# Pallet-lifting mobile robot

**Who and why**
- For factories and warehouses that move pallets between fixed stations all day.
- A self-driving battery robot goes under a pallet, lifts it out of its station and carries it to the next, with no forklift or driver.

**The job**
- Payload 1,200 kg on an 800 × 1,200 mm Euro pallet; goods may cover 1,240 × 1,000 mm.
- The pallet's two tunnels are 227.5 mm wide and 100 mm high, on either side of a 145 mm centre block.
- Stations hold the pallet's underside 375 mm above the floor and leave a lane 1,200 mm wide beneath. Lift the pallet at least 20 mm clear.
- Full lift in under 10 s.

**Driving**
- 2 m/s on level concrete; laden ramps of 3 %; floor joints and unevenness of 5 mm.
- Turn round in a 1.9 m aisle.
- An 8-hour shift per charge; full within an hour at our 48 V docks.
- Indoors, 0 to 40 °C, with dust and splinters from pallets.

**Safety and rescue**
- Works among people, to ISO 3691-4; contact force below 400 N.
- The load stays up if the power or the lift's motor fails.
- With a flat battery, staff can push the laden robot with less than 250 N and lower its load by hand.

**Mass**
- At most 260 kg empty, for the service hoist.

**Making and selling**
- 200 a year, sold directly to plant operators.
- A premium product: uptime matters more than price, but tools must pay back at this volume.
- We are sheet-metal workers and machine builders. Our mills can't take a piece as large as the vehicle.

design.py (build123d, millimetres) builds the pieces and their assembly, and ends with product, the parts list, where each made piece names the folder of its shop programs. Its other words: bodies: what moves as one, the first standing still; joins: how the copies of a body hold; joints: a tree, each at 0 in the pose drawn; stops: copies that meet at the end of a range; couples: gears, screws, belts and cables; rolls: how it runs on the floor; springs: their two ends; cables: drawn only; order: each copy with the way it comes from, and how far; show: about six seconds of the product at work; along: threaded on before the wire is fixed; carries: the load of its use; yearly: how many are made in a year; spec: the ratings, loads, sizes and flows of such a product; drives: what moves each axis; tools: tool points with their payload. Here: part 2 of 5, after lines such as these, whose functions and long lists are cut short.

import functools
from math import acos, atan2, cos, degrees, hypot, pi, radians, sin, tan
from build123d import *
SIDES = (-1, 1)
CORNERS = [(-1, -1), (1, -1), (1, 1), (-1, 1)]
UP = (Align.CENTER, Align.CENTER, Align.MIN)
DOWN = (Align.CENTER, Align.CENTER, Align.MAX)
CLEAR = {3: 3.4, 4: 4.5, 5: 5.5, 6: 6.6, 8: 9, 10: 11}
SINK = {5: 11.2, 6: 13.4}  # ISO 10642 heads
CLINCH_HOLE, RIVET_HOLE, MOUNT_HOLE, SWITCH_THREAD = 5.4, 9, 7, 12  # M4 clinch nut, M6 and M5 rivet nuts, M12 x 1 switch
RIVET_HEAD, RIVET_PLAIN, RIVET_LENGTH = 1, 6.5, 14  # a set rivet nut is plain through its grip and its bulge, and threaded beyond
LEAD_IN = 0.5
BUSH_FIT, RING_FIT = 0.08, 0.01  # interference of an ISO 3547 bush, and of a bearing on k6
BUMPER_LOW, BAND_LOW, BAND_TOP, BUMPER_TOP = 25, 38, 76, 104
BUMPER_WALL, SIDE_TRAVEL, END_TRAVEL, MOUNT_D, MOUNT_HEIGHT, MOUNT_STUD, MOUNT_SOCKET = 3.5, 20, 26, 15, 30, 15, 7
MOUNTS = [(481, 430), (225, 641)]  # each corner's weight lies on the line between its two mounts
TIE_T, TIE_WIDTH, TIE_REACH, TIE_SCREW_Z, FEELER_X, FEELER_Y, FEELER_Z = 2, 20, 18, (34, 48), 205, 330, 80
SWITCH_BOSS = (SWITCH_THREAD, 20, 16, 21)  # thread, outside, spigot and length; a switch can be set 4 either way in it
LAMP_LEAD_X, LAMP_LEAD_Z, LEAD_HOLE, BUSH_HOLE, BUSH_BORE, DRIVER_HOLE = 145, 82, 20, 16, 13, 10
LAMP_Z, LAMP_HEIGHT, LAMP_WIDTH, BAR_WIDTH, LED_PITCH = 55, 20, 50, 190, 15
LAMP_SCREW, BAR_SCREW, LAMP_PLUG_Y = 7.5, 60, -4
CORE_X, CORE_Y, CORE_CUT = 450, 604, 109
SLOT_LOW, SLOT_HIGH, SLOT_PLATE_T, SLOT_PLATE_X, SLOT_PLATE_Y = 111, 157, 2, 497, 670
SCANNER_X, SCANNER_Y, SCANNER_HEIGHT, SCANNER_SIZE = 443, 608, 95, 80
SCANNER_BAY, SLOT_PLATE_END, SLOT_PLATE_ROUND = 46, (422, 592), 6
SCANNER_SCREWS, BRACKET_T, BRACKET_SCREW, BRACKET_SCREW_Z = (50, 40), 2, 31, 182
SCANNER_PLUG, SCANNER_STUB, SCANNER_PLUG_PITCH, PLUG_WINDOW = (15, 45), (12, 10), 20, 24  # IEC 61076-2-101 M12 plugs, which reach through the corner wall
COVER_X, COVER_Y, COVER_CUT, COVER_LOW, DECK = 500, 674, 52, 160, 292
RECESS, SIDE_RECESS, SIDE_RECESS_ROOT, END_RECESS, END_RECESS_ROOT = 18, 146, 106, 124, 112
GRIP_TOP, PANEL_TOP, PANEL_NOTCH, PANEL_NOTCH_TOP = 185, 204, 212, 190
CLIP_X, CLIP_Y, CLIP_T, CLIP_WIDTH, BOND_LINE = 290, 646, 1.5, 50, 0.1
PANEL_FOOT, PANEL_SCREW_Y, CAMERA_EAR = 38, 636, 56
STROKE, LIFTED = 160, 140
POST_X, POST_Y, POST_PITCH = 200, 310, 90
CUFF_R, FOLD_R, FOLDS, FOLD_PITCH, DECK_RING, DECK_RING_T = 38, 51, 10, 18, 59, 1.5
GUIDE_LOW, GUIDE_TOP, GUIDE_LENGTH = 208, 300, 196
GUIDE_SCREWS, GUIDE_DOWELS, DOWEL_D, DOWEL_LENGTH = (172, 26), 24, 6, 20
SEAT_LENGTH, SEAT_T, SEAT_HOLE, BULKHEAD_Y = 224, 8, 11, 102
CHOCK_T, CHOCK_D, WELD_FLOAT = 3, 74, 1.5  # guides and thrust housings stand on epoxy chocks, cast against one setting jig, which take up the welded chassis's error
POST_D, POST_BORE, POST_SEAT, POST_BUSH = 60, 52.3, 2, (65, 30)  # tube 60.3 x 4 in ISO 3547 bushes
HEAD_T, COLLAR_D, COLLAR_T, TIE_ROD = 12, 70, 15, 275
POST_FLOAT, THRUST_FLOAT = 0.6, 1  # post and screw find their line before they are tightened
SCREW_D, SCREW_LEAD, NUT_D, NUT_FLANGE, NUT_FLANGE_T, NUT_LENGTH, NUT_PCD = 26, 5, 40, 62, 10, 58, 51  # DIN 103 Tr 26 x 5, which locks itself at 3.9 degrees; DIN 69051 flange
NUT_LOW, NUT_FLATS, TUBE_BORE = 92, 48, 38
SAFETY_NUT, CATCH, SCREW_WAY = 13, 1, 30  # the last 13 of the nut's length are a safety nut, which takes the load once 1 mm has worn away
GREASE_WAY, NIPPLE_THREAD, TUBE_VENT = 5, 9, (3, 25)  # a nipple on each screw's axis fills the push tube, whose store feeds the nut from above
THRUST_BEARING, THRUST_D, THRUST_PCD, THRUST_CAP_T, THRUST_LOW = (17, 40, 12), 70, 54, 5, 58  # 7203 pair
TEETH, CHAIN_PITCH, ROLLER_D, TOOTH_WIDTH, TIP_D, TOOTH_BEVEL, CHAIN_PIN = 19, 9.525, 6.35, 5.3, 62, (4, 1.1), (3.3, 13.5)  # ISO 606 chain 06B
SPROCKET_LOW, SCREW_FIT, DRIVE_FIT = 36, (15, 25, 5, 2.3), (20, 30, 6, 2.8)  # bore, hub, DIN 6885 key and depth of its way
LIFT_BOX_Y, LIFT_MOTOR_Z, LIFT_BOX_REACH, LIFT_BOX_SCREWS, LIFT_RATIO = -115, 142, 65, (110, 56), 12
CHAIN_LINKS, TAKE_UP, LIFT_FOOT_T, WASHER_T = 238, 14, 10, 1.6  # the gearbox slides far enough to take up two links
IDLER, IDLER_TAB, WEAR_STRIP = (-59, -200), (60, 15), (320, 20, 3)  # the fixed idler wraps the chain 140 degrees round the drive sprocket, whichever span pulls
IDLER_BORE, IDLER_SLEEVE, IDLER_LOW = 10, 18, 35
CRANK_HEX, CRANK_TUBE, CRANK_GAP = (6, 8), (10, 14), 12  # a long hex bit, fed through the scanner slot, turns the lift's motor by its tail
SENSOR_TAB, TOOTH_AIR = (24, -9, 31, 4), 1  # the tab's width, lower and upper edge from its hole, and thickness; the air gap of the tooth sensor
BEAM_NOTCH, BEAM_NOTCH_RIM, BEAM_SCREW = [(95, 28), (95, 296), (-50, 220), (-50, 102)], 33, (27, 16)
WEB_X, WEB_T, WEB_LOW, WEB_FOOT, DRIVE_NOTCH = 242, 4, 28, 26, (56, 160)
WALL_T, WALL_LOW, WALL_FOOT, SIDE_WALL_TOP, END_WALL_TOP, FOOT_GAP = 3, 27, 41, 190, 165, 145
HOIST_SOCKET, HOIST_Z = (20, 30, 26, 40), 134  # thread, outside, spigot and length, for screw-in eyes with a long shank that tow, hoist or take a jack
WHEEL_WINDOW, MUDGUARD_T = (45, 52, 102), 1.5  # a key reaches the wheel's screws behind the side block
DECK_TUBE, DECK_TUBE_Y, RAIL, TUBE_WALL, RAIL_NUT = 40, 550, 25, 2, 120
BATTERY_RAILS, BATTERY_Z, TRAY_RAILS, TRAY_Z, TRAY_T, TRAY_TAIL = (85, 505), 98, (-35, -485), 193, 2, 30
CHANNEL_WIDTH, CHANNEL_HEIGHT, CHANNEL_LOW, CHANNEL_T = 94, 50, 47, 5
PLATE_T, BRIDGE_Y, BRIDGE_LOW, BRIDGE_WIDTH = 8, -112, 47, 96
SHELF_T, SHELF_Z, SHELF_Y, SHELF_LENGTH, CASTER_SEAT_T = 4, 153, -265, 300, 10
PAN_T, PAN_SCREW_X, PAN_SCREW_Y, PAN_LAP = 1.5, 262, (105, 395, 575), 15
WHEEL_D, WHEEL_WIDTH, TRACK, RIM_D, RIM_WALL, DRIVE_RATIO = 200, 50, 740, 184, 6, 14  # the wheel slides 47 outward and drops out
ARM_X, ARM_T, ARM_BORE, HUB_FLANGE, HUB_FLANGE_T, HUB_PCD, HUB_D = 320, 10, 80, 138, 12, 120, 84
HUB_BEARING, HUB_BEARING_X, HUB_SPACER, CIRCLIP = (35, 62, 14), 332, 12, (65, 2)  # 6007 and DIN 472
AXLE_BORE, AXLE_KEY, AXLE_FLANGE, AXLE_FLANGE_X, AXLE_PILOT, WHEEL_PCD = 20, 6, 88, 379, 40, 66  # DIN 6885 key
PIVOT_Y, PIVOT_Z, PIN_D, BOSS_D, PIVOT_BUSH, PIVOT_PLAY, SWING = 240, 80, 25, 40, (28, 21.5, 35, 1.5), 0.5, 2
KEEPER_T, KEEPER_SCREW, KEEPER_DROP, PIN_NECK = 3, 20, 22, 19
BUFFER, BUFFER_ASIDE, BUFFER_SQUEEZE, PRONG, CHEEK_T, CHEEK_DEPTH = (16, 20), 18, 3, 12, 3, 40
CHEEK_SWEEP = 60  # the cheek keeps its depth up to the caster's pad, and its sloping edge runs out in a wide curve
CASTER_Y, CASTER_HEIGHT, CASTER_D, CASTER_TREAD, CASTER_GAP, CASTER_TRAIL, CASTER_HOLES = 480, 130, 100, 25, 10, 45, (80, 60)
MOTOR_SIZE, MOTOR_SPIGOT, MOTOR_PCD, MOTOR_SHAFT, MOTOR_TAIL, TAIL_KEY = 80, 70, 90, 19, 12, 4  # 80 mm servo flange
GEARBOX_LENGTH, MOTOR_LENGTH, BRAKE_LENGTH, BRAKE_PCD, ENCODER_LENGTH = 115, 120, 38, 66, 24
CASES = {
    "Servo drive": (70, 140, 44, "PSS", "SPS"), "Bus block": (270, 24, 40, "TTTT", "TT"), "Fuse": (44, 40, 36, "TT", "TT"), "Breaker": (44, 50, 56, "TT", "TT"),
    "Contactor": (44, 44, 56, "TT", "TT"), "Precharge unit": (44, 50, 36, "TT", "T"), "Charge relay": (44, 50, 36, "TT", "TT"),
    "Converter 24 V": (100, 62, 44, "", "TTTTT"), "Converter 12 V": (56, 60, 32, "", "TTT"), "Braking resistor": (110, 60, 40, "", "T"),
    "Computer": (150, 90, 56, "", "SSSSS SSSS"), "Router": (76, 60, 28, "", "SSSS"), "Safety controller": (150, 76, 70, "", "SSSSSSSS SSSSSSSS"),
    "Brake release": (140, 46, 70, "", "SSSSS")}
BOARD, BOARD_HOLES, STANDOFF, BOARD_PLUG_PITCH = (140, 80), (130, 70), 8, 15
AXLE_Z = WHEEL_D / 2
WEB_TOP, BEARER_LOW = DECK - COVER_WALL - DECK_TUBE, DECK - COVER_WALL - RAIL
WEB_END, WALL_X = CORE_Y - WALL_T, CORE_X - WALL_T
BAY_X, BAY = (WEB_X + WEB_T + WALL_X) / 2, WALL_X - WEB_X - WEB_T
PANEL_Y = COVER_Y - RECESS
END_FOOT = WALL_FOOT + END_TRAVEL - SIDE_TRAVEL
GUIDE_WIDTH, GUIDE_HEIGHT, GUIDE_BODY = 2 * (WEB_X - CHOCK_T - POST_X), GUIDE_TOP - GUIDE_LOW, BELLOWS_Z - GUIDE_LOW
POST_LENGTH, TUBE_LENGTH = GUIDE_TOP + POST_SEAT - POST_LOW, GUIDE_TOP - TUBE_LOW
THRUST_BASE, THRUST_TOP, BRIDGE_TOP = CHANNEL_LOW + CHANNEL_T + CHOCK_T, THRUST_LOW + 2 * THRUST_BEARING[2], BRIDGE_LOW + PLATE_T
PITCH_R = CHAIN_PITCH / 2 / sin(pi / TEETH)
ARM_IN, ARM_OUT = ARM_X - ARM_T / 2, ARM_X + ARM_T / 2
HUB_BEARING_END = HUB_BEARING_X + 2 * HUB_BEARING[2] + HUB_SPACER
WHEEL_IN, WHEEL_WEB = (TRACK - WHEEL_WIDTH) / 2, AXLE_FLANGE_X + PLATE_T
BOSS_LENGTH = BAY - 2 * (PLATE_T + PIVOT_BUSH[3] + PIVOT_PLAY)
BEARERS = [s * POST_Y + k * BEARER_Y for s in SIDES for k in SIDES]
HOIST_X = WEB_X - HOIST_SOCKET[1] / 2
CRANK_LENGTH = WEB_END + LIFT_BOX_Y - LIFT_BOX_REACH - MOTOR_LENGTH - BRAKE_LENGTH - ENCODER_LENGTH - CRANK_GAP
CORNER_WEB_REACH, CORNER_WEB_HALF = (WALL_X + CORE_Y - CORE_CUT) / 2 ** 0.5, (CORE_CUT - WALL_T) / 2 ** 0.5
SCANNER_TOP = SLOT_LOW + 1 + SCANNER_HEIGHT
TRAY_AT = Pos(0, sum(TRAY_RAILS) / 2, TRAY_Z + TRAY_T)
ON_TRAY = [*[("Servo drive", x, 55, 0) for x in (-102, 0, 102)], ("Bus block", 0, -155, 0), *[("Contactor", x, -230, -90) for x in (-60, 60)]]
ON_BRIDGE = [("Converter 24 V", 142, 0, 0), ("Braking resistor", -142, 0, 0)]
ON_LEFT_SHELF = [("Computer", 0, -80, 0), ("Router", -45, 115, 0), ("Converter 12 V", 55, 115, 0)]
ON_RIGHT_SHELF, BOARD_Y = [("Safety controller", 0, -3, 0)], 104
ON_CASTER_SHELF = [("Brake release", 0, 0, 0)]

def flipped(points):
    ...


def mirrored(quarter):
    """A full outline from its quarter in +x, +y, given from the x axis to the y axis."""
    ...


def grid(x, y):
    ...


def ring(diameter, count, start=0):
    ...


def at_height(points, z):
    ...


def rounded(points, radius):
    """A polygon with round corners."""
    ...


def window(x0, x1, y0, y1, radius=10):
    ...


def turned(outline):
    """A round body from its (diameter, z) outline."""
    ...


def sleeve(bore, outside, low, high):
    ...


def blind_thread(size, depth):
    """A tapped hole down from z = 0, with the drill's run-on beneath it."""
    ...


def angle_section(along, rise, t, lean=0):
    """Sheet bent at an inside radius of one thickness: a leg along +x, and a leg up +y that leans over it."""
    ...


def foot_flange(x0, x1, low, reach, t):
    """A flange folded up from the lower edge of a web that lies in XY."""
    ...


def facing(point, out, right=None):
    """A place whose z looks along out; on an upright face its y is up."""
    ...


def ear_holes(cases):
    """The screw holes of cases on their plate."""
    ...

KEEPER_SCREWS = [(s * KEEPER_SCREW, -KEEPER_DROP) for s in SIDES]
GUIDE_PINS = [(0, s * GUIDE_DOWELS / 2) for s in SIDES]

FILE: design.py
def make_side_wall():
    """Its posts carry the deck tubes, the bearers and the bulkheads."""
    low, end = WALL_LOW + 2 * WALL_T, CORE_Y - CORE_CUT
    post = DECK_TUBE / 2 + 8
    outline = [(-WEB_END, low), (end, low), (end, SIDE_WALL_TOP), (post + 50, SIDE_WALL_TOP), (post, WEB_TOP), (-post, WEB_TOP), (-post - 50, SIDE_WALL_TOP),
               (post + 50 - DECK_TUBE_Y, SIDE_WALL_TOP), (post - DECK_TUBE_Y, WEB_TOP), (-post - DECK_TUBE_Y, WEB_TOP), (-WEB_END, END_WALL_TOP)]
    with BuildPart() as wall:
        with BuildSketch():
            add(rounded(outline, 0))
            add([window(y - 20, y + 20, SIDE_WALL_TOP, BEARER_LOW, 0) for y in BEARERS])
            for bounds in ((-580, -360, 50, 96), (360, 475, 50, 96), (-WHEEL_WINDOW[0], *WHEEL_WINDOW)):
                add(window(*bounds), mode=Mode.SUBTRACT)
            with Locations(*[(s * PIVOT_Y, PIVOT_Z) for s in SIDES]):
                add(window(-KEEPER_SCREW - 12, KEEPER_SCREW + 12, -KEEPER_DROP - 13, PIN_D / 2 + 2, 3), mode=Mode.SUBTRACT)
            with Locations(*[(s * FEELER_Y, FEELER_Z) for s in SIDES]):
                Circle(SWITCH_BOSS[2] / 2 + 0.15, mode=Mode.SUBTRACT)
        extrude(amount=WALL_T)
        for span in ((-CORE_Y + 20, -FOOT_GAP), (FOOT_GAP, end)):
            add(foot_flange(*span, WALL_LOW, WALL_FOOT, WALL_T))
        with Locations(*[facing((s * y, WALL_LOW, x - WALL_X), (0, -1, 0)) for x, y in MOUNTS[:1] for s in SIDES]):
            Hole(CLEAR[5] / 2, WALL_T)
    return wall.part


END_WALL_LEADS = [(-LAMP_LEAD_X, LAMP_LEAD_Z), (0, LAMP_Z + LAMP_PLUG_Y), (LAMP_LEAD_X, LAMP_LEAD_Z)]


def make_end_wall():
    start = CORE_CUT - CORE_X
    with BuildPart() as wall:
        with BuildSketch():
            add(window(start, CORE_X, WALL_LOW + 2 * WALL_T, END_WALL_TOP, 0))
            for bounds in ((-325, -265, 50, 96), (265, 425, 50, 96)):
                add(window(*bounds), mode=Mode.SUBTRACT)
            for boss, x, z in ((SWITCH_BOSS, FEELER_X, FEELER_Z), (HOIST_SOCKET, HOIST_X, HOIST_Z)):
                with Locations(*[(s * x, z) for s in SIDES]):
                    Circle(boss[2] / 2 + 0.15, mode=Mode.SUBTRACT)
            with Locations((0, LIFT_MOTOR_Z)):
                Circle(CRANK_TUBE[0] / 2, mode=Mode.SUBTRACT)
            with Locations(*END_WALL_LEADS):
                Circle(BUSH_HOLE / 2, mode=Mode.SUBTRACT)
        extrude(amount=WALL_T)
        for span in ((-WEB_X, -FOOT_GAP), (FOOT_GAP, WEB_X)):
            add(foot_flange(*span, WALL_LOW, END_FOOT, WALL_T))
        with Locations(*[facing((s * MOUNTS[1][0], WALL_LOW, MOUNTS[1][1] - WEB_END), (0, -1, 0)) for s in SIDES]):
            Hole(CLEAR[5] / 2, WALL_T)
    return wall.part


def boss_outside(_, outside, spigot, length):
    return [(spigot - 2 * LEAD_IN, WALL_T), (spigot, WALL_T - LEAD_IN), (spigot, 0), (outside, 0), (outside, WALL_T - length)]


def weld_boss(size, *outside):
    """Tapped right through. Its shoulder lies on the inside of a wall at z = 0, and its spigot ends flush with the outside."""
    outline = boss_outside(size, *outside)
    return turned([(size, WALL_T), *outline, (size, outline[-1][1])])


def make_switch_boss():
    return weld_boss(*SWITCH_BOSS)


def make_hoist_socket():
    return weld_boss(*HOIST_SOCKET)


def make_crank_guide():
    """Leads a long hex bit from the rear wall to the tail of the lift's motor."""
    return sleeve(*CRANK_TUBE, 0, CRANK_LENGTH)


def make_corner_wall():
    with BuildPart() as wall:
        with BuildSketch():
            add(window(-CORNER_WEB_HALF, CORNER_WEB_HALF, BUMPER_TOP + 2, WEB_TOP, 0))
            with Locations((0, BRACKET_SCREW_Z)):
                SlotCenterToCenter(SCANNER_PLUG_PITCH, PLUG_WINDOW, mode=Mode.SUBTRACT)
                with GridLocations(2 * BRACKET_SCREW, 1, 2, 1):
                    Circle(2, mode=Mode.SUBTRACT)
        extrude(amount=WEB_T)
    return wall.part


def make_lower_slot_plate():
    """Runs along the left side and the front, and on behind the front scanner, round which it has a bay."""
    x, y, cut = SLOT_PLATE_X, SLOT_PLATE_Y, COVER_CUT - 3
    seam = (CORNER_WEB_REACH + WEB_T) * 2 ** 0.5 - CORE_X
    notch = [(-128, y), (-114, y - 16), (114, y - 16), (128, y)]
    outer = [(-x, 1 - seam), (-x, y - cut), (cut - x, y), *notch, (x - cut, y), (x, y - cut), (x, seam)]
    with BuildPart() as plate:
        with BuildSketch() as outline:
            add(rounded([(-CORE_X, 1 - seam), *outer, (CORE_X, seam), (CORE_X + seam - CORE_Y, CORE_Y), (-CORE_X, CORE_Y)], 0))
            with Locations((SCANNER_X, SCANNER_Y)):
                Circle(SCANNER_BAY, mode=Mode.SUBTRACT)
            add(window(SLOT_PLATE_END[0], x, SLOT_PLATE_END[1], y, 0), mode=Mode.SUBTRACT)
            fillet([v for v in outline.vertices() if v.Y > SLOT_PLATE_END[1] - 1 and v.Y != CORE_Y], SLOT_PLATE_ROUND)
        extrude(amount=SLOT_PLATE_T)
        with Locations(*[(s * CLIP_X, CLIP_Y) for s in SIDES]):
            Hole(DRIVER_HOLE / 2)  # lets a driver reach the cover's screws
    return plate.part


def make_upper_slot_plate():
    """Runs from the rear scanner along the left side and the front to the front scanner."""
    x, y, cut = COVER_X + 1, COVER_Y, COVER_CUT - 3
    side = [(-x, -SIDE_RECESS), (RECESS - x, -SIDE_RECESS_ROOT), (RECESS - x, SIDE_RECESS_ROOT), (-x, SIDE_RECESS)]
    end = [(-PANEL_NOTCH - 2, y), (-PANEL_NOTCH, PANEL_Y - 1), (PANEL_NOTCH, PANEL_Y - 1), (PANEL_NOTCH + 2, y)]
    end_x, end_y = SLOT_PLATE_END
    outer = [(14 - x, -end_y), (-x, -end_y), *side, (-x, y - cut), (cut - x, y), *end, (end_x, y), (end_x, y - 14)]
    with BuildPart() as plate:
        with BuildSketch() as outline:
            add(rounded([(-CORE_X, -520), *outer, (360, CORE_Y), (-CORE_X, CORE_Y)], 0))
            fillet([v for v in outline.vertices() if v.X < -CORE_X - 1 or v.Y > CORE_Y + 1], SLOT_PLATE_ROUND)
        extrude(amount=SLOT_PLATE_T)
        with Locations(*[(s * CLIP_X, CLIP_Y) for s in SIDES]):
            Hole(CLEAR[4] / 2)
        with Locations(*[(k * CAMERA_EAR, PANEL_SCREW_Y) for k in (-3, -1, 1, 3)]):
            Hole(CLINCH_HOLE / 2)
    return plate.part


def square_tube(size, length):
    """Along x, with its top at z = 0."""
    with BuildPart() as tube:
        with BuildSketch(Plane.YZ):
            with Locations((0, -size / 2)):
                RectangleRounded(size, size, 2 * TUBE_WALL)
                RectangleRounded(size - 2 * TUBE_WALL, size - 2 * TUBE_WALL, TUBE_WALL, mode=Mode.SUBTRACT)
        extrude(amount=length / 2, both=True)
    return tube.part


DECK_TUBE_LENGTH = 2 * (CORE_X + 4)


def make_deck_tube():
    return square_tube(DECK_TUBE, DECK_TUBE_LENGTH)


def make_deck_bearer():
    return square_tube(RAIL, 2 * CORE_X)


def make_rail():
    with BuildPart() as rail:
        add(square_tube(RAIL, 2 * WEB_X))
        with Locations(*[(s * RAIL_NUT, 0) for s in SIDES]):
            Hole(RIVET_HOLE / 2, 2 * TUBE_WALL)
    return rail.part


THRUST_PILOT_BORE = THRUST_BEARING[1] + THRUST_FLOAT


def make_screw_channel():
    with BuildPart() as channel:
        with BuildSketch(Plane.YZ):
            with Locations((-CHANNEL_WIDTH / 2, 0)):
                add(angle_section(CHANNEL_WIDTH / 2, CHANNEL_HEIGHT, CHANNEL_T))
            mirror(about=Plane.YZ)
        extrude(amount=WEB_X, both=True)
        with Locations(*[(s * POST_X, 0) for s in SIDES]):
            Hole(THRUST_BEARING[1] / 2 + WELD_FLOAT)
            with Locations(*ring(THRUST_PCD, 4, 45)):
                Hole(2.5)
        with BuildSketch():
            SlotOverall(280, 44)
        extrude(amount=CHANNEL_T, mode=Mode.SUBTRACT)
    return channel.part


def make_sensor_tab():
    """Hangs from the rear screw channel, and points the tooth sensor at the rear left sprocket, the last that the chain pulls when it lifts."""
    width, low, high, thickness = SENSOR_TAB
    with BuildPart() as tab:
        extrude(window(-width / 2, width / 2, low, high, 3), amount=thickness)
        Hole(SWITCH_THREAD / 2)
    return tab.part


def make_bridge():
    """The tab at its rear edge carries the chain's idler."""
    x, y = IDLER[0], IDLER[1] - BRIDGE_Y
    with BuildPart() as bridge:
        with BuildSketch():
            Rectangle(2 * WEB_X, BRIDGE_WIDTH)
            add(window(x - IDLER_TAB[0] / 2, x + IDLER_TAB[0] / 2, y - IDLER_TAB[1], 0))
            SlotCenterToCenter(TAKE_UP, 44, rotation=90, mode=Mode.SUBTRACT)
            with GridLocations(2 * ON_BRIDGE[0][1], 1, 2, 1):
                SlotOverall(96, 36, mode=Mode.SUBTRACT)
        extrude(amount=PLATE_T)
        for size, points in ((8, grid(*LIFT_BOX_SCREWS)), (4, ear_holes(ON_BRIDGE)), (IDLER_BORE, [(x, y)])):
            with Locations(*points):
                Hole(size / 2)
    return bridge.part


def make_caster_shelf():
    """Its +x end meets the side wall; the corner is cut for the scanner's wall."""
    inner, outer = -BAY / 2, BAY / 2
    with BuildPart() as shelf:
        extrude(rounded([(inner, -48), (outer - 52, -48), (outer, 4), (outer, 48), (inner, 48)], 0), amount=CASTER_SEAT_T)
        Hole(20)
        with Locations(*grid(*CASTER_HOLES)):
            Hole(5)
        with Locations(*ear_holes(ON_CASTER_SHELF)):
            Hole(2)
    return shelf.part


def side_shelf(cases, board_holes=()):
    with BuildPart() as shelf:
        with BuildSketch():
            Rectangle(BAY, SHELF_LENGTH)
            for name, x, y, _ in cases:
                with Locations((x, y)):
                    RectangleRounded(CASES[name][0] - 16, CASES[name][1] - 20, 8, mode=Mode.SUBTRACT)
        extrude(amount=SHELF_T)
        with Locations(*ear_holes(cases)):
            Hole(2)
        for point in board_holes:
            with Locations(point):
                Hole(1.5)
    return shelf.part


BOARD_POSTS = [(x, y + BOARD_Y) for x, y in grid(*BOARD_HOLES)]


def make_left_shelf():
    return side_shelf(ON_LEFT_SHELF)


def make_right_shelf():
    return side_shelf(ON_RIGHT_SHELF, BOARD_POSTS)


def make_pivot_pad():
    with BuildPart() as pad:
        extrude(window(-40, 40, -42, 24, 6), amount=PLATE_T)
        Hole(PIN_D / 2)
        with Locations(*KEEPER_SCREWS):
            Hole(3)
    return pad.part


PAN_SCREWS = [(sx * PAN_SCREW_X, sy * y) for y in PAN_SCREW_Y for sx, sy in CORNERS]


def make_belly_pan():
    """Guards the chain, and shuts the middle bay from end wall to end wall; it is notched where the casters swivel."""
    waist, edge, start, end = WEB_X + WEB_T, WEB_X + WEB_T + WEB_FOOT, PAN_SCREW_Y[1] + PAN_LAP, PAN_SCREW_Y[2] - PAN_LAP
    with BuildPart() as pan:
        with BuildSketch():
            add(rounded(mirrored([(edge, start), (waist, start), (waist, end), (edge, end), (edge, WEB_END - 2)]), 8))
            with Locations(*PAN_SCREWS):
                Circle(CLEAR[4] / 2, mode=Mode.SUBTRACT)
        extrude(amount=PAN_T)
    return pan.part


TRAY_SCREWS = grid(2 * RAIL_NUT, TRAY_RAILS[0] - TRAY_RAILS[1])


def make_power_tray():
    with BuildPart() as tray:
        with BuildSketch():
            with Locations((0, -TRAY_TAIL / 2)):
                RectangleRounded(2 * POST_X - GUIDE_WIDTH - 4, TRAY_RAILS[0] - TRAY_RAILS[1] + RAIL + TRAY_TAIL, 8)
            with Locations(*[(s * 78, 184) for s in SIDES]):
                RectangleRounded(126, 52, 12, mode=Mode.SUBTRACT)
            with Locations(*[(x, y + BRIDGE_Y - TRAY_AT.position.Y) for x, y in grid(*LIFT_BOX_SCREWS)[:2]]):
                Circle(6, mode=Mode.SUBTRACT)  # lets a key reach the screws that tension the chain
            with Locations(*TRAY_SCREWS):
                Circle(CLEAR[6] / 2, mode=Mode.SUBTRACT)
            with Locations(*ear_holes(ON_TRAY)):
                Circle(CLINCH_HOLE / 2, mode=Mode.SUBTRACT)
        extrude(amount=TRAY_T)
    return tray.part


# The scanner's middle from the middle of its corner wall, seen from outside: to the right, and out
SCANNER_ALONG = ((SCANNER_Y - SCANNER_X) - (CORE_Y - CORE_X)) / 2 ** 0.5
SCANNER_OUT = (SCANNER_X + SCANNER_Y) / 2 ** 0.5 - CORNER_WEB_REACH - WEB_T


def make_scanner_bracket():
    """The leg on the wall lies in XY; the arm over the scanner folds up."""
    top = SCANNER_TOP + BRACKET_T
    with BuildPart() as bracket:
        with BuildSketch(Plane((0, top, 0), x_dir=(0, -1, 0), z_dir=(-1, 0, 0))):
            add(angle_section(top - BRACKET_SCREW_Z + 16, SCANNER_OUT + SCANNER_SCREWS[1] / 2 + 8, BRACKET_T))
        extrude(amount=SCANNER_SIZE / 2, both=True)
        chamfer(bracket.edges().filter_by(Axis.Y).group_by(Axis.Z)[-1], 5)
        with BuildSketch():
            with Locations((0, BRACKET_SCREW_Z)):
                SlotCenterToCenter(SCANNER_PLUG_PITCH, PLUG_WINDOW)
                with GridLocations(2 * BRACKET_SCREW, 1, 2, 1):
                    Circle(CLEAR[4] / 2)
        extrude(amount=BRACKET_T, mode=Mode.SUBTRACT)
        with Locations(*[facing((SCANNER_ALONG + x, top, SCANNER_OUT + z), (0, 1, 0)) for x, z in grid(*SCANNER_SCREWS)]):
            Hole(CLEAR[4] / 2, BRACKET_T)
    return bracket.part


# Bogies and wheels. Round pieces stand on z, which points out along the axle.

def stop_height(y):
    """How high the arm stands at y if it is to meet a deck tube at the end of its swing."""
    return PIVOT_Z + (WEB_TOP - PIVOT_Z - abs(y - PIVOT_Y) * sin(radians(SWING))) / cos(radians(SWING))


BUFFERS = [(y, stop_height(y) + BUFFER_SQUEEZE - BUFFER[1]) for y in (-BUFFER_ASIDE, DECK_TUBE_Y + BUFFER_ASIDE)]
ARM_SEAT = CASTER_HEIGHT + CASTER_SEAT_T


def make_bogie_arm():
    """A prong at each end is the hard stop of its swing; the buffer beside it meets the tube first."""
    (rear, rear_top), (front, front_top) = BUFFERS
    rear_prong, front_prong = [[(y, stop_height(y)) for y in (tube + PRONG / 2, tube - PRONG / 2)] for tube in (0, DECK_TUBE_Y)]
    outline = [(-66, 34), (66, 34), (PIVOT_Y + 50, 42), (CASTER_Y - 62, ARM_SEAT), (front - 20, ARM_SEAT), (front + 12, 185), (front + 12, front_top), (front_prong[0][0], front_top), *front_prong,
               (CASTER_Y + 25, 186), (62, 156), *rear_prong, (rear_prong[1][0], rear_top), (rear - 12, rear_top), (-66, 162)]
    with BuildPart() as arm:
        with BuildSketch():
            add(rounded(outline, 3))
            for at, d in (((0, AXLE_Z), ARM_BORE), ((PIVOT_Y, PIVOT_Z), BOSS_D + 0.3)):
                with Locations(at):
                    Circle(d / 2, mode=Mode.SUBTRACT)
            with Locations(*[(x, y + AXLE_Z) for x, y in ring(HUB_PCD, 4, 45)]):
                Circle(CLEAR[8] / 2, mode=Mode.SUBTRACT)
        extrude(amount=ARM_T)
        with Locations(*[facing((y, z, ARM_T / 2), (0, 1, 0)) for y, z in BUFFERS]):
            add(blind_thread(5, 11), mode=Mode.SUBTRACT)
    return arm.part


def make_left_cheek():
    """Closes the arm to a box from the wheel to the caster, against twist. Its outer face lies in XY, and four flanges fold up to the arm."""
    start, end = WHEEL_D / 2 + 16, CASTER_Y + 20
    outline = [(start, 52), (PIVOT_Y + 44, 52), (CASTER_Y - 92, CASTER_HEIGHT), (CASTER_Y - 45, CASTER_HEIGHT), (CASTER_Y - 45, ARM_SEAT), (end, ARM_SEAT), (end, 174), (start, 148)]
    with BuildPart() as cheek:
        with BuildSketch() as web:
            add(rounded(outline, 0))
            fillet(web.vertices().sort_by_distance(outline[2])[0], CHEEK_SWEEP)
            with Locations((PIVOT_Y, PIVOT_Z)):
                Circle(BOSS_D / 2 + 0.15, mode=Mode.SUBTRACT)
        extrude(amount=CHEEK_T)
        for k, short in ((-1, 2), (0, 2), (1, CHEEK_SWEEP), (6, 2)):  # the sloping flange ends early, clear of the curve, which leaves the punch room
            a, b = Vector(outline[k]), Vector(outline[k + 1])
            add(Plane(a, x_dir=b - a, z_dir=(0, 0, 1)) * foot_flange(2, (b - a).length - short, -2 * CHEEK_T, CHEEK_DEPTH - CHEEK_T, CHEEK_T))
    return cheek.part


def make_right_cheek():
    with BuildPart() as cheek:
        add(mirror(make_left_cheek(), Plane.YZ, mode=Mode.PRIVATE))
    return cheek.part


BOSS_BORE = PIN_D + 1
BOSS_SEAT = [(PIVOT_BUSH[0] + 2 * LEAD_IN, 0), (PIVOT_BUSH[0], LEAD_IN), (PIVOT_BUSH[0], PIVOT_BUSH[1] + 2), (BOSS_BORE, PIVOT_BUSH[1] + 3)]


def make_pivot_boss():
    return turned([(BOSS_D, 0), *BOSS_SEAT, *[(d, BOSS_LENGTH - z) for d, z in BOSS_SEAT[::-1]], (BOSS_D, BOSS_LENGTH)])


def make_caster_pad():
    with BuildPart() as pad:
        with BuildSketch():
            RectangleRounded(CASTER_HOLES[0] + 30, CASTER_HOLES[1] + 30, 12)
        extrude(amount=CASTER_SEAT_T)
        with Locations(*grid(*CASTER_HOLES)):
            Hole(5)
    return pad.part


PIN_RUN, PIN_LENGTH, PIN_GROOVE, PIN_HEAD = PIN_D - 0.05, BAY + WEB_T - 1, KEEPER_T + 0.15, -KEEPER_T - 3  # z = 0 behind the side wall


def make_pivot_pin():
    return turned([(0, PIN_HEAD), (PIN_RUN - 2, PIN_HEAD), (PIN_RUN, PIN_HEAD + 1), (PIN_RUN, -PIN_GROOVE), (PIN_NECK, -PIN_GROOVE), (PIN_NECK, 0), (PIN_RUN, 0),
                   (PIN_RUN, PIN_LENGTH - 1), (PIN_RUN - 2, PIN_LENGTH), (0, PIN_LENGTH)])


def make_keeper():
    """DIN 15058 axle holder; it lies in a window of the side wall."""
    with BuildPart() as keeper:
        extrude(window(-KEEPER_SCREW - 11, KEEPER_SCREW + 11, -KEEPER_DROP - 8, -PIN_NECK / 2 - 0.3, 3), amount=KEEPER_T)
        with Locations(*KEEPER_SCREWS):
            Hole(CLEAR[6] / 2)
    return keeper.part


HUB_END, HUB_PILOT, HUB_SEAT, HUB_THROAT = HUB_BEARING_END + 6 - ARM_OUT, ARM_BORE - 0.05, HUB_BEARING[1] - 2 * RING_FIT, 55  # z = 0 on the arm
HUB_OUTSIDE = [(HUB_D - 2, HUB_END), (HUB_D, HUB_END - 1), (HUB_D, HUB_FLANGE_T), (HUB_FLANGE - 2, HUB_FLANGE_T), (HUB_FLANGE, HUB_FLANGE_T - 1)]
HUB_BACK = [(HUB_PILOT - 2 * LEAD_IN, -5), (HUB_PILOT, LEAD_IN - 5), (HUB_PILOT, 0), (HUB_FLANGE, 0)]
NUT_WELL = (66, HUB_BEARING_X - ARM_OUT - 3)  # room for the locknut's socket
HUB_BORE = [(HUB_SEAT + 2, HUB_END), (HUB_SEAT, HUB_END - 1), (HUB_SEAT, HUB_BEARING_X - ARM_OUT), (HUB_THROAT, HUB_BEARING_X - ARM_OUT), (HUB_THROAT, NUT_WELL[1]), NUT_WELL, (NUT_WELL[0], -5)]


def make_hub_housing():
    groove = HUB_BEARING_END - ARM_OUT
    with BuildPart() as housing:
        add(turned([*HUB_OUTSIDE, *HUB_BACK[::-1], *HUB_BORE[::-1]]))
        with Locations((0, 0, groove)):
            Cylinder(CIRCLIP[0] / 2, CIRCLIP[1] + 0.15, align=UP, mode=Mode.SUBTRACT)
        with Locations(*ring(HUB_PCD, 4, 45)):
            Hole(4)
    return housing.part


AXLE_TAIL, AXLE_SEAT, AXLE_SHOULDER, AXLE_RELIEF = HUB_BEARING_X - 10 - AXLE_FLANGE_X, HUB_BEARING_X - AXLE_FLANGE_X, HUB_BEARING_END - AXLE_FLANGE_X, 32.5  # z = 0 behind the flange
AXLE_JOURNAL = HUB_BEARING[0] + RING_FIT
AXLE_THREAD = [(HUB_BEARING[0] - 2, AXLE_TAIL), (HUB_BEARING[0], AXLE_TAIL + 1), (HUB_BEARING[0], AXLE_SEAT - 1)]
AXLE_BACK = [(42, AXLE_SHOULDER), (42, 0), (AXLE_FLANGE - 1, 0), (AXLE_FLANGE, LEAD_IN)]
AXLE_FRONT = [(AXLE_PILOT - 1.05, PLATE_T + 4), (AXLE_PILOT - 0.05, PLATE_T + 4 - LEAD_IN), (AXLE_PILOT - 0.05, PLATE_T), (AXLE_FLANGE, PLATE_T)]
AXLE_KEY_TOP = AXLE_BORE / 2 + 2.8

def make_axle():
    with BuildPart() as axle:
        add(turned([(AXLE_BORE, AXLE_TAIL + LEAD_IN), (AXLE_BORE + 2 * LEAD_IN, AXLE_TAIL), *AXLE_THREAD, (AXLE_JOURNAL, AXLE_SEAT), (AXLE_JOURNAL, AXLE_SHOULDER),
                    *AXLE_BACK, *AXLE_FRONT[::-1], (AXLE_BORE, AXLE_FRONT[0][1])]))
        add(sleeve(AXLE_RELIEF, AXLE_FLANGE, AXLE_SEAT - 2, AXLE_SEAT + 1), mode=Mode.SUBTRACT)
        extrude(window(0, AXLE_KEY_TOP, -AXLE_KEY / 2, AXLE_KEY / 2, 0), amount=-AXLE_TAIL, both=True, mode=Mode.SUBTRACT)
        with Locations(*ring(WHEEL_PCD, 6, 30)):
            Hole(4)
    return axle.part


INNER_SPACER, OUTER_SPACER = (HUB_BEARING[0] + 0.2, 42), (HUB_THROAT, HUB_BEARING[1] - 0.2)


def make_inner_spacer():
    return sleeve(*INNER_SPACER, 0, HUB_SPACER)


def make_outer_spacer():
    return sleeve(*OUTER_SPACER, 0, HUB_SPACER)


RIM_WEB, RIDGE_D, RIDGE_WIDTH = WHEEL_WEB - WHEEL_IN, RIM_D + 3, 12  # z = 0 at the tyre's inner edge; a ridge keys the tread
RIM_BACK = [(RIM_D, 0), (RIM_D, (WHEEL_WIDTH - RIDGE_WIDTH) / 2 - 2), (RIDGE_D, (WHEEL_WIDTH - RIDGE_WIDTH) / 2)]
RIM_FRONT = [(d, WHEEL_WIDTH - z) for d, z in RIM_BACK]
RIM_OUTSIDE = [*RIM_FRONT, *RIM_BACK[::-1]]
RIM_INSIDE = [(RIM_D - 2 * RIM_WALL, 0), (RIM_D - 2 * RIM_WALL, RIM_WEB - 4), (RIM_D - 2 * RIM_WALL - 8, RIM_WEB), (AXLE_PILOT + 2 * LEAD_IN, RIM_WEB), (AXLE_PILOT, RIM_WEB + LEAD_IN), (AXLE_PILOT, WHEEL_WIDTH)]


def make_wheel_hub():
    with BuildPart() as hub:
        add(turned([*RIM_OUTSIDE, *RIM_INSIDE]))
        with Locations(*ring(WHEEL_PCD, 6, 30)):
            Hole(CLEAR[8] / 2)
    return hub.part


def make_tyre():
    """Polyurethane of 92 Shore A, moulded on the primed hub."""
    with BuildPart() as tyre:
        add(turned([*RIM_OUTSIDE, (WHEEL_D, 0), (WHEEL_D, WHEEL_WIDTH)]))
        fillet(tyre.edges().filter_by(GeomType.CIRCLE).group_by(SortBy.RADIUS)[-1], 3)
    return tyre.part


# Lift

GUIDE_THREAD, DOWEL_DEPTH = 20, 13


def make_guide_housing():
    """The post runs at +y and the push tube passes at -y; the +x face goes on the chock."""
    with BuildPart() as housing:
        Box(GUIDE_WIDTH, GUIDE_LENGTH, GUIDE_BODY, align=UP)
        with BuildSketch():
            SlotCenterToCenter(POST_PITCH, 2 * CUFF_R, rotation=90)
        extrude(amount=GUIDE_HEIGHT)
        with GridLocations(1, POST_PITCH, 1, 2):
            Hole(POST_BUSH[0] / 2)
        chamfer([e for e in housing.edges().filter_by(GeomType.CIRCLE) if e.radius < CUFF_R - 1], LEAD_IN)
        with Locations(facing((GUIDE_WIDTH / 2, 0, GUIDE_BODY / 2), (1, 0, 0))):
            with GridLocations(*GUIDE_SCREWS, 2, 2):
                add(blind_thread(8, GUIDE_THREAD), mode=Mode.SUBTRACT)
            with GridLocations(1, GUIDE_DOWELS, 1, 2):
                Hole(DOWEL_D / 2, DOWEL_DEPTH)
    return housing.part


POST_RUN = POST_D - 0.08  # f7 once it is chromed


def make_guide_post():
    with BuildPart() as post:
        add(sleeve(POST_BORE, POST_RUN, 0, POST_LENGTH))
        chamfer([e for e in post.edges().filter_by(GeomType.CIRCLE) if e.radius > POST_BORE / 2 + 1], LEAD_IN)
    return post.part


COLLAR_SPIGOT, COLLAR_WELL, COLLAR_FLOOR = POST_BORE - 0.5, 32, 6  # z = 0 under the post
COLLAR_OUTSIDE = [(COLLAR_SPIGOT - 2, 14), (COLLAR_SPIGOT, 13), (COLLAR_SPIGOT, 0), (COLLAR_D, 0), (COLLAR_D, -COLLAR_T)]
COLLAR_INSIDE = [(COLLAR_WELL, -COLLAR_T), (COLLAR_WELL, COLLAR_FLOOR), (CLEAR[10], COLLAR_FLOOR), (CLEAR[10], 14)]


def make_stop_collar():
    return turned([*COLLAR_OUTSIDE, *COLLAR_INSIDE])


TUBE_RIM = NUT_LENGTH - NUT_FLANGE_T + CATCH  # the rim that lands on the safety nut
TUBE_SEAT = [(NUT_D + 2 * LEAD_IN, 0), (NUT_D, LEAD_IN), (NUT_D, TUBE_RIM), (SCREW_WAY, TUBE_RIM), (SCREW_WAY, TUBE_RIM + 6), (TUBE_BORE, TUBE_RIM + 6)]
TUBE_THREAD, NUT_HOLES = 15, [at for k, at in enumerate(ring(NUT_PCD, 8)) if k % 4 != 2]  # DIN 69051 pattern 1


def make_push_tube():
    with BuildPart() as tube:
        add(turned([(NUT_FLANGE, 0), *TUBE_SEAT, (TUBE_BORE, TUBE_LENGTH), (NUT_FLANGE, TUBE_LENGTH)]))
        with Locations(*[facing((x, y, 0), (0, 0, -1)) for x, y in NUT_HOLES], *at_height(ring(NUT_PCD, 4), TUBE_LENGTH)):
            add(blind_thread(6, TUBE_THREAD), mode=Mode.SUBTRACT)
        with Locations(facing((NUT_FLANGE / 2, 0, TUBE_LENGTH - TUBE_VENT[1]), (1, 0, 0))):
            Hole(TUBE_VENT[0] / 2, NUT_FLANGE / 2)  # the screw's stroke breathes here, and so does not pump out the grease
    return tube.part


HEAD_TAPS = [(x, y - POST_PITCH / 2) for x, y in grid(2 * BEAM_SCREW[0], 2 * BEAM_SCREW[1])]
HEAD_SINKS = [(x, y - POST_PITCH / 2) for x, y in ring(NUT_PCD, 4)]


def make_head_plate():
    with BuildPart() as head:
        with BuildSketch():
            SlotCenterToCenter(POST_PITCH, 2 * CUFF_R, rotation=90)
        extrude(amount=HEAD_T)
        with Locations((0, POST_PITCH / 2)):
            Hole((POST_D + POST_FLOAT) / 2, POST_SEAT)
            Hole(5)
        with Locations((0, -POST_PITCH / 2)):
            Hole(SCREW_WAY / 2)  # the screw's top dips in here when the beam is down
        with Locations(*HEAD_TAPS):
            Hole(3)
        with Locations(*at_height(HEAD_SINKS, HEAD_T)):
            CounterSinkHole(CLEAR[6] / 2, SINK[6] / 2, counter_sink_angle=90)
    return head.part


THRUST_HEIGHT, THRUST_SEAT, THRUST_THROAT = THRUST_TOP - THRUST_BASE, THRUST_LOW - THRUST_BASE, 33  # z = 0 on the chock
THRUST_BACK = [(THRUST_BEARING[1] - 2 * LEAD_IN, -3.5), (THRUST_BEARING[1], LEAD_IN - 3.5), (THRUST_BEARING[1], 0), (THRUST_D, 0)]
THRUST_BORE = [(THRUST_BEARING[1] + 2 * LEAD_IN, THRUST_HEIGHT), (THRUST_BEARING[1], THRUST_HEIGHT - LEAD_IN), (THRUST_BEARING[1], THRUST_SEAT), (THRUST_THROAT, THRUST_SEAT), (THRUST_THROAT, -3.5)]


def make_thrust_housing():
    with BuildPart() as housing:
        add(turned([*THRUST_BACK, (THRUST_D, THRUST_HEIGHT), *THRUST_BORE]))
        with Locations(*ring(THRUST_PCD, 4, 45)):
            Hole((CLEAR[5] + THRUST_FLOAT) / 2)
    return housing.part


def make_thrust_cap():
    with BuildPart() as cap:
        add(sleeve(THRUST_THROAT, THRUST_D + 2, 0, THRUST_CAP_T))
        with Locations(*at_height(ring(THRUST_PCD, 4, 45), THRUST_CAP_T)):
            CounterSinkHole(CLEAR[5] / 2, SINK[5] / 2, counter_sink_angle=90)
    return cap.part


SPROCKET_HEIGHT, SPINDLE_END, SEAT_R, FLANK = THRUST_LOW - SPROCKET_LOW, SPROCKET_LOW - 6.5, 3.3, 24
TOOTH_BACK = [(TIP_D - 2 * TOOTH_BEVEL[0], 0), (TIP_D, TOOTH_BEVEL[1])]
TOOTH_FRONT = [(d, TOOTH_WIDTH - z) for d, z in TOOTH_BACK]


def sprocket_front(hub):
    return [(hub - 1, SPROCKET_HEIGHT), (hub, SPROCKET_HEIGHT - LEAD_IN), (hub, TOOTH_WIDTH), *TOOTH_FRONT]


def tooth_gap(less=0, reach=6):
    """One roller seat with its two flanks, on +x, less the radius of a cutter: the points where they begin and end."""
    r, c, s = SEAT_R - less, cos(radians(FLANK)), sin(radians(FLANK))
    root = (PITCH_R - r * s, r * c)
    return (root[0] + reach * c, root[1] + reach * s), root


def toothed(outline):
    """A turned blank with its tooth gaps cut."""
    mouth, root = tooth_gap()
    with BuildSketch() as gap:
        with BuildLine():
            Polyline(root, mouth, *flipped([root, mouth]))
            ThreePointArc((root[0], -root[1]), (PITCH_R - SEAT_R, 0), root)
        make_face()
    with BuildPart() as wheel:
        add(turned(outline))
        with BuildSketch():
            with PolarLocations(0, TEETH):
                add(gap.sketch)
        extrude(amount=TOOTH_WIDTH, mode=Mode.SUBTRACT)
    return wheel.part


def chain_wheel(bore, hub, key, way):
    with BuildPart() as sprocket:
        add(toothed([*sprocket_front(hub), *TOOTH_BACK[::-1], (bore, 0), (bore, SPROCKET_HEIGHT - LEAD_IN), (bore + 2 * LEAD_IN, SPROCKET_HEIGHT)]))
        extrude(window(0, bore / 2 + way, -key / 2, key / 2, 0), amount=SPROCKET_HEIGHT, mode=Mode.SUBTRACT)
    return sprocket.part


def make_sprocket():
    return chain_wheel(*SCREW_FIT)


def make_drive_sprocket():
    return chain_wheel(*DRIVE_FIT)


# Bought parts

def hexagon(flats, low, high):
    with BuildPart() as prism:
        with BuildSketch(Plane.XY.offset(low)):
            RegularPolygon(flats / 2, 6, major_radius=False)
        extrude(amount=high - low)
    return prism.part


@functools.cache
def screw(kind, size, length):
    """ISO 4762 cap, ISO 7380 button or ISO 10642 countersunk screw."""
    if kind == "cap":
        d = {3: 5.5, 4: 7, 5: 8.5, 6: 10, 8: 13, 10: 16}[size]
        head, key = [(size, 0), (d, 0), (d, size * 0.9), (d * 0.9, size)], {3: 2.5, 4: 3, 5: 4, 6: 5, 8: 6, 10: 8}[size]
    elif kind == "button":
        d = {3: 5.7, 4: 7.6, 5: 9.5, 6: 10.5, 10: 17.5}[size]
        head, key = [(size, 0), (d, 0), (d, size * 0.08), (d * 0.85, size * 0.28), (d * 0.48, size * 0.55)], {3: 2, 4: 2.5, 5: 3, 6: 4, 10: 6}[size]
    else:
        head, key = [(size, -0.62 * size), (2.24 * size - 0.05, -0.025), (2.24 * size - 0.05, 0)], {5: 3, 6: 4}[size]
    top = head[-1][1]
    with BuildPart() as body:
        add(turned([(0, -length), (size * 0.8, -length), (size, size * 0.1 - length), *head, (0, top)]))
        add(hexagon(key, top - size * 0.4, top), mode=Mode.SUBTRACT)
    return body.part


def make_tapping_screw():
    return turned([(0, -8), (0.5, -8), (2.2, -6.3), (2.2, 0), (4, 0), (4, 1), (2.7, 1.8), (0, 1.8)])


def nut(size, flats, height):
    with BuildPart() as body:
        add(hexagon(flats, 0, height))
        Hole(size / 2)
    return body.part


def make_tie_nut():
    """ISO 7040, with its nylon ring."""
    with BuildPart() as body:
        add(nut(10, 16, 8.4))
        add(turned([(10, 8.4), (15, 8.4), (12.8, 11.4), (10, 11.4)]))
    return body.part


def slotted_nut(size, outside, height):
    """DIN 981 locknut, or the ring nut of a panel device."""
    with BuildPart() as body:
        add(sleeve(size, outside, 0, height))
        with PolarLocations(outside / 2, 4):
            Box(3, 4, 2 * height, mode=Mode.SUBTRACT)
    return body.part


def make_tie_rod():
    return turned([(0, 0), (10, 0), (10, 0.6 - TIE_ROD), (8.8, -TIE_ROD), (0, -TIE_ROD)])


def make_dowel():
    return turned([(0, 0), (4.8, 0), (DOWEL_D, 0.6), (DOWEL_D, DOWEL_LENGTH - 0.6), (4.8, DOWEL_LENGTH), (0, DOWEL_LENGTH)])


def make_clinch_nut():
    return turned([(4, -0.9), (CLINCH_HOLE, -0.9), (CLINCH_HOLE, 0), (7.9, 0), (7.9, 2), (4, 2)])


def blind_nut(size, hole, flange):
    """A rivet nut; its bulge is left out"""
    plain = size + 0.8
    return turned([(size, -RIVET_LENGTH), (hole, -RIVET_LENGTH), (hole, 0), (flange, 0), (flange, RIVET_HEAD), (plain, RIVET_HEAD), (plain, -RIVET_PLAIN), (size, -RIVET_PLAIN)])


def bush_section(bore, hole, length):
    return [(bore, length + 2), (hole - 1, length + 2), (hole + 1.2, length), (hole, length), (hole, 0), (hole + 4, 0), (hole + 4, -1.5), (bore, -1.5)]


def make_scanner_grommet():
    """Oval, for the two plugs side by side."""
    half = SCANNER_PLUG_PITCH / 2
    with BuildPart() as grommet:
        with BuildSketch(Plane.YZ.offset(half)) as section:
            add(rounded([(-d / 2, z) for d, z in bush_section(PLUG_WINDOW - 4, PLUG_WINDOW, WEB_T + BRACKET_T)], 0))
        extrude(amount=-2 * half)
        revolve(section.sketch, Axis((half, 0, 0), (0, 0, 1)), 180)
        add(grommet.part.rotate(Axis.Z, 180))
    return grommet.part


def make_grease_nipple():
    """DIN 3405, with a funnel for the gun's needle."""
    with BuildPart() as nipple:
        add(hexagon(7, 0, 3))
        Cylinder(3, 6, align=DOWN)
        add(turned([(0, 3), (5.5, 3), (2, 1.5), (2, -6), (0, -6)]), mode=Mode.SUBTRACT)
    return nipple.part


def make_guide_chock():
    """Cast between a guide seat, whose outer face is z = 0, and the setting jig; it fills the seat's dowel holes round the jig's pins."""
    with BuildPart() as chock:
        with Locations((0, 0, -SEAT_T)):
            Box(GUIDE_LENGTH, GUIDE_BODY, CHOCK_T, align=DOWN)
        with Locations(*GUIDE_PINS):
            Cylinder(SEAT_HOLE / 2, SEAT_T, align=DOWN)
            Hole(DOWEL_D / 2)
        with Locations(*grid(*GUIDE_SCREWS)):
            Hole(CLEAR[8] / 2)
    return chock.part


def make_thrust_chock():
    """Cast on a screw channel, under the setting jig."""
    with BuildPart() as chock:
        add(sleeve(THRUST_PILOT_BORE, CHOCK_D, -CHOCK_T, 0))
        with Locations(*ring(THRUST_PCD, 4, 45)):
            Hole(CLEAR[5] / 2)
    return chock.part


def make_standoff():
    with BuildPart() as post:
        add(hexagon(5.5, 0, STANDOFF))
        Cylinder(1.5, 5, align=DOWN)
        with Locations((0, 0, STANDOFF)):
            Hole(1.5, 6)
    return post.part


def make_rubber_mount():
    with BuildPart() as mount:
        Cylinder(MOUNT_D / 2, MOUNT_HEIGHT, align=UP)
        Cylinder(2.5, MOUNT_HEIGHT + MOUNT_STUD, align=UP)
        Hole(2.5, MOUNT_SOCKET)
    return mount.part


def make_bogie_buffer():
    return turned([(0, -9), (5, -9), (5, 0), (BUFFER[0], 0), (BUFFER[0], 8), (6, BUFFER[1]), (0, BUFFER[1])])


def bearing_ring(sizes, outer):
    bore, outside, width = sizes
    split = bore + 0.32 * (outside - bore)
    return sleeve(split + 0.2, outside, 0, width) if outer else sleeve(bore, split, 0, width)


def make_circlip():
    with BuildPart() as clip:
        add(sleeve(HUB_THROAT, CIRCLIP[0], 0, CIRCLIP[1]))
        with Locations((0, CIRCLIP[0] / 2)):
            Box(14, 14, 3 * CIRCLIP[1], mode=Mode.SUBTRACT)
    return clip.part


def make_pivot_bush():
    d, length, flange, t = PIVOT_BUSH
    return turned([(PIN_D, t), (flange, t), (flange, 0), (d + BUSH_FIT, 0), (d + BUSH_FIT, t - length), (PIN_D, t - length)])


def make_caster_plate():
    with BuildPart() as plate:
        with BuildSketch(Plane.XY.offset(CASTER_HEIGHT)):
            RectangleRounded(CASTER_HOLES[0] + 24, CASTER_HOLES[1] + 24, 10)
            with Locations(*grid(*CASTER_HOLES)):
                Circle(CLEAR[10] / 2, mode=Mode.SUBTRACT)
        extrude(amount=-5)
        add(turned([(30.1, 116), (70, 116), (74, 125), (40.1, 125), (40.1, 121), (30.1, 121)]))
    return plate.part


def make_caster_fork():
    """One blade, with a wheel on each side of it."""
    cap = CASTER_GAP / 2 + CASTER_TREAD + 0.2
    with BuildPart() as fork:
        add(turned([(0, 106), (72, 106), (72, 115.9), (30, 115.9), (30, 121.1), (40, 121.1), (40, 124.9), (0, 124.9)]))
        with BuildSketch(Plane.YZ):
            add(rounded([(28, 112), (-34, 112), (-CASTER_TRAIL - 18, 50), (-CASTER_TRAIL, 30), (-CASTER_TRAIL + 18, 38)], 4))
        extrude(amount=CASTER_GAP / 2 - 0.2, both=True)
        half = [(0, cap + 2), (18, cap + 2), (18, cap), (12, cap)]
        add(facing((0, -CASTER_TRAIL, CASTER_D / 2), (1, 0, 0)) * turned([*half, *flipped(half)]))
    return fork.part


def make_caster_wheel():
    """Its tread is crowned."""
    edge = CASTER_TREAD / 2
    side = [(CASTER_D / 2 - 3, edge), (38, edge), (36, edge - 5), (17, edge - 5), (15, edge), (6.05, edge)]
    with BuildPart() as wheel:
        with BuildSketch(Plane.XZ):
            with BuildLine():
                Polyline(*side, *flipped(side))
                ThreePointArc(side[0], (CASTER_D / 2, 0), flipped(side)[-1])
            make_face()
        revolve(axis=Axis.Z)
    return wheel.part


MOTOR_HOLES, MOTOR_FLANGE_T, BRAKE_HOLES, ENCODER_HOLES = ring(MOTOR_PCD, 4, 45), 10, ring(BRAKE_PCD, 3, 270), ring(BRAKE_PCD - 2, 2)


def servo_stator(length):
    """The flange's face is z = 0, and the tail points down."""
    with BuildPart() as stator:
        with BuildSketch():
            RectangleRounded(MOTOR_SIZE, MOTOR_SIZE, 10)
            with Locations(*MOTOR_HOLES):
                Circle(CLEAR[5] / 2, mode=Mode.SUBTRACT)
        extrude(amount=-MOTOR_FLANGE_T)
        add(turned([(0, 3), (MOTOR_SPIGOT - 0.05, 3), (MOTOR_SPIGOT - 0.05, 0), (MOTOR_SIZE - 2, 0), (MOTOR_SIZE - 2, -length), (0, -length)]))
        with Locations((0, MOTOR_SIZE / 2 + 6, 30 - length)):
            Box(26, 22, 30)
        add(turned([(0, 3), (MOTOR_SHAFT + 0.1, 3), (MOTOR_SHAFT + 0.1, -14), (45, -14), (45, 14 - length), (MOTOR_TAIL + 0.1, 14 - length), (MOTOR_TAIL + 0.1, -length), (0, -length)]), mode=Mode.SUBTRACT)
        with Locations(*at_height(BRAKE_HOLES, -length)):
            Hole(2, 9)
    return stator.part


def servo_rotor(length):
    tail = -length - BRAKE_LENGTH - 10
    with BuildPart() as rotor:
        add(turned([(0, 35), (MOTOR_SHAFT - 1, 35), (MOTOR_SHAFT, 34.5), (MOTOR_SHAFT, -14.1), (44, -14.1), (44, 14.1 - length), (MOTOR_TAIL, 14.1 - length), (MOTOR_TAIL, tail + LEAD_IN), (MOTOR_TAIL - 1, tail), (0, tail)]))
        with Locations((MOTOR_SHAFT / 2 - 0.5, 0, 20)):
            Box(6, 6, 25)  # DIN 6885 key
        with Locations((MOTOR_TAIL / 2 - 0.5, 0, -length - 8)):
            Box(TAIL_KEY, TAIL_KEY, 8)  # DIN 6885 key for the brake
        add(hexagon(CRANK_HEX[0], tail, tail + CRANK_HEX[1]), mode=Mode.SUBTRACT)
    return rotor.part


def make_brake():
    with BuildPart() as brake:
        add(turned([(20, 0), (76, 0), (76, -BRAKE_LENGTH), (MOTOR_TAIL + 2, -BRAKE_LENGTH), (MOTOR_TAIL + 2, -12.1), (54, -12.1), (54, -4.9), (20, -4.9)]))
        with Locations((0, 42, -BRAKE_LENGTH / 2)):
            Box(14, 12, 14)
        with Locations(*BRAKE_HOLES):
            Hole(CLEAR[4] / 2)
        with Locations(*at_height(ENCODER_HOLES, -BRAKE_LENGTH)):
            Hole(1.5, 7)
    return brake.part


def make_brake_disc():
    with BuildPart() as disc:
        add(sleeve(MOTOR_TAIL, 53, -12, -5))
        extrude(window(0, MOTOR_TAIL / 2 + 1.8, -TAIL_KEY / 2, TAIL_KEY / 2, 0), amount=12, both=True, mode=Mode.SUBTRACT)
    return disc.part


def make_encoder():
    with BuildPart() as encoder:
        add(turned([(MOTOR_TAIL + 1, 0), (52, 0), (52, 2 - ENCODER_LENGTH), (48, -ENCODER_LENGTH), (MOTOR_TAIL + 4, -ENCODER_LENGTH), (MOTOR_TAIL + 1, -11)]))
        with BuildSketch():
            SlotOverall(BRAKE_PCD + 8, 12)
            Circle(24, mode=Mode.SUBTRACT)
            with Locations(*ENCODER_HOLES):
                Circle(CLEAR[3] / 2, mode=Mode.SUBTRACT)
        extrude(amount=-3)
        with Locations((0, 30, -ENCODER_LENGTH / 2)):
            Box(14, 14, 14)
    return encoder.part


def motor_adapter():
    """The end of a gearbox that takes the motor: its face is z = 0."""
    with BuildPart() as adapter:
        with BuildSketch():
            RectangleRounded(MOTOR_SIZE, MOTOR_SIZE, 10)
        extrude(amount=16)
        with Locations(*MOTOR_HOLES):
            Hole(2.5, 13)
    return adapter.part


def input_well():
    return turned([(0, 0), (MOTOR_SPIGOT, 0), (MOTOR_SPIGOT, 4), (32.1, 4), (32.1, 49.9), (36.1, 49.9), (36.1, 54.1), (18, 54.1), (18, 58), (0, 58)])


def make_gearbox_input():
    with BuildPart() as hub:
        add(turned([(MOTOR_SHAFT, 6), (32, 6), (32, 50), (36, 50), (36, 54), (16, 54), (14, 54.8), (0, 54.8), (0, 37), (MOTOR_SHAFT, 37)]))
        Box(MOTOR_SHAFT / 2 + 2.8, 6, 37, align=(Align.MIN, Align.CENTER, Align.MIN), mode=Mode.SUBTRACT)
    return hub.part


def make_drive_gearbox():
    with BuildPart() as case:
        add(motor_adapter())
        add(turned([(0, 16), (90, 16), (90, GEARBOX_LENGTH), (HUB_PILOT, GEARBOX_LENGTH), (HUB_PILOT, GEARBOX_LENGTH + 4), (0, GEARBOX_LENGTH + 4)]))
        with BuildSketch(Plane.XY.offset(GEARBOX_LENGTH)):
            RectangleRounded(104, 104, 9)
            with Locations(*ring(HUB_PCD, 4, 45)):
                Circle(CLEAR[8] / 2, mode=Mode.SUBTRACT)
        extrude(amount=-12)
        add(input_well(), mode=Mode.SUBTRACT)
        add(turned([(0, 54), (36.1, 54), (36.1, 54.9), (70.2, 54.9), (70.2, 95.1), (30.1, 95.1), (30.1, GEARBOX_LENGTH + 4), (0, GEARBOX_LENGTH + 4)]), mode=Mode.SUBTRACT)
    return case.part


def make_drive_output():
    nose, shaft = GEARBOX_LENGTH + 6, AXLE_BORE - 0.02
    with BuildPart() as output:
        add(turned([(0, 55), (14, 55), (16, 54.2), (17.8, 54.2), (17.8, 55), (70, 55), (70, 95), (30, 95), (30, nose), (shaft, nose), (shaft, nose + 47), (shaft - 2, nose + 48), (0, nose + 48)]))
        with Locations((AXLE_BORE / 2 - 0.5, 0, nose + 29)):
            Box(AXLE_KEY, AXLE_KEY - 0.02, 32)
    return output.part


def make_lift_gearbox():
    """It stands on z = 0 with its output pointing down; the slots of its foot tension the chain."""
    axis = LIFT_MOTOR_Z - BRIDGE_TOP
    motor_side = facing((0, -LIFT_BOX_REACH, axis), (0, 1, 0))
    with BuildPart() as case:
        with BuildSketch():
            RectangleRounded(LIFT_BOX_SCREWS[0] + 24, BRIDGE_WIDTH - 8, 8)
            with Locations(*grid(*LIFT_BOX_SCREWS)):
                SlotCenterToCenter(TAKE_UP, CLEAR[8], rotation=90, mode=Mode.SUBTRACT)
        extrude(amount=LIFT_FOOT_T)
        Cylinder(41, axis - 30, align=UP)
        with Locations((0, 0, axis)):
            Box(MOTOR_SIZE, MOTOR_SIZE, MOTOR_SIZE)
        with Locations(motor_side):
            Cylinder(37, 30, align=UP)
            add(motor_adapter())
            add(input_well(), mode=Mode.SUBTRACT)
        add(turned([(0, 0), (34, 0), (34, 5), (25.1, 5), (25.1, 19.9), (64.2, 19.9), (64.2, 50.1), (20.1, 50.1), (20.1, axis + 18.1), (0, axis + 18.1)]), mode=Mode.SUBTRACT)
    return case.part


def key_shape(bore, _, size, way):
    """DIN 6885 key in a sprocket's shaft, at its height above the floor."""
    with BuildPart() as key:
        with BuildSketch(Plane.YZ.offset(bore / 2 + way - 0.3)):
            with Locations((0, SPROCKET_LOW + SPROCKET_HEIGHT / 2)):
                SlotOverall(14, size, rotation=90)
        extrude(amount=-size)
    return key.part


def sprocket_shaft(fit, above):
    """A shaft end for sprocket, key and locknut, and the (diameter, height) outline above it."""
    d, end = fit[0], SPINDLE_END
    with BuildPart() as shaft:
        add(turned([(0, end), (d - 1, end), (d, end + LEAD_IN), (d, SPROCKET_LOW + 1), (d - 0.02, SPROCKET_LOW + 1), (d - 0.02, above[0][1]), *above]))
        add(key_shape(*fit), mode=Mode.SUBTRACT)
    return shaft.part


def make_lift_output():
    return sprocket_shaft(DRIVE_FIT, [(25, THRUST_LOW), (25, BRIDGE_TOP + 20), (64, BRIDGE_TOP + 20), (64, BRIDGE_TOP + 50), (20, BRIDGE_TOP + 50), (20, LIFT_MOTOR_Z + 18), (0, LIFT_MOTOR_Z + 18)])


def make_lead_screw():
    top, journal = NUT_LOW + STROKE + NUT_LENGTH, THRUST_BEARING[0] + RING_FIT
    return sprocket_shaft(SCREW_FIT, [(journal, THRUST_LOW + 0.5), (journal, THRUST_TOP), (24, THRUST_TOP), (24, THRUST_TOP + 6), (SCREW_D, THRUST_TOP + 7), (SCREW_D, top - 2), (SCREW_D - 4, top), (0, top)])
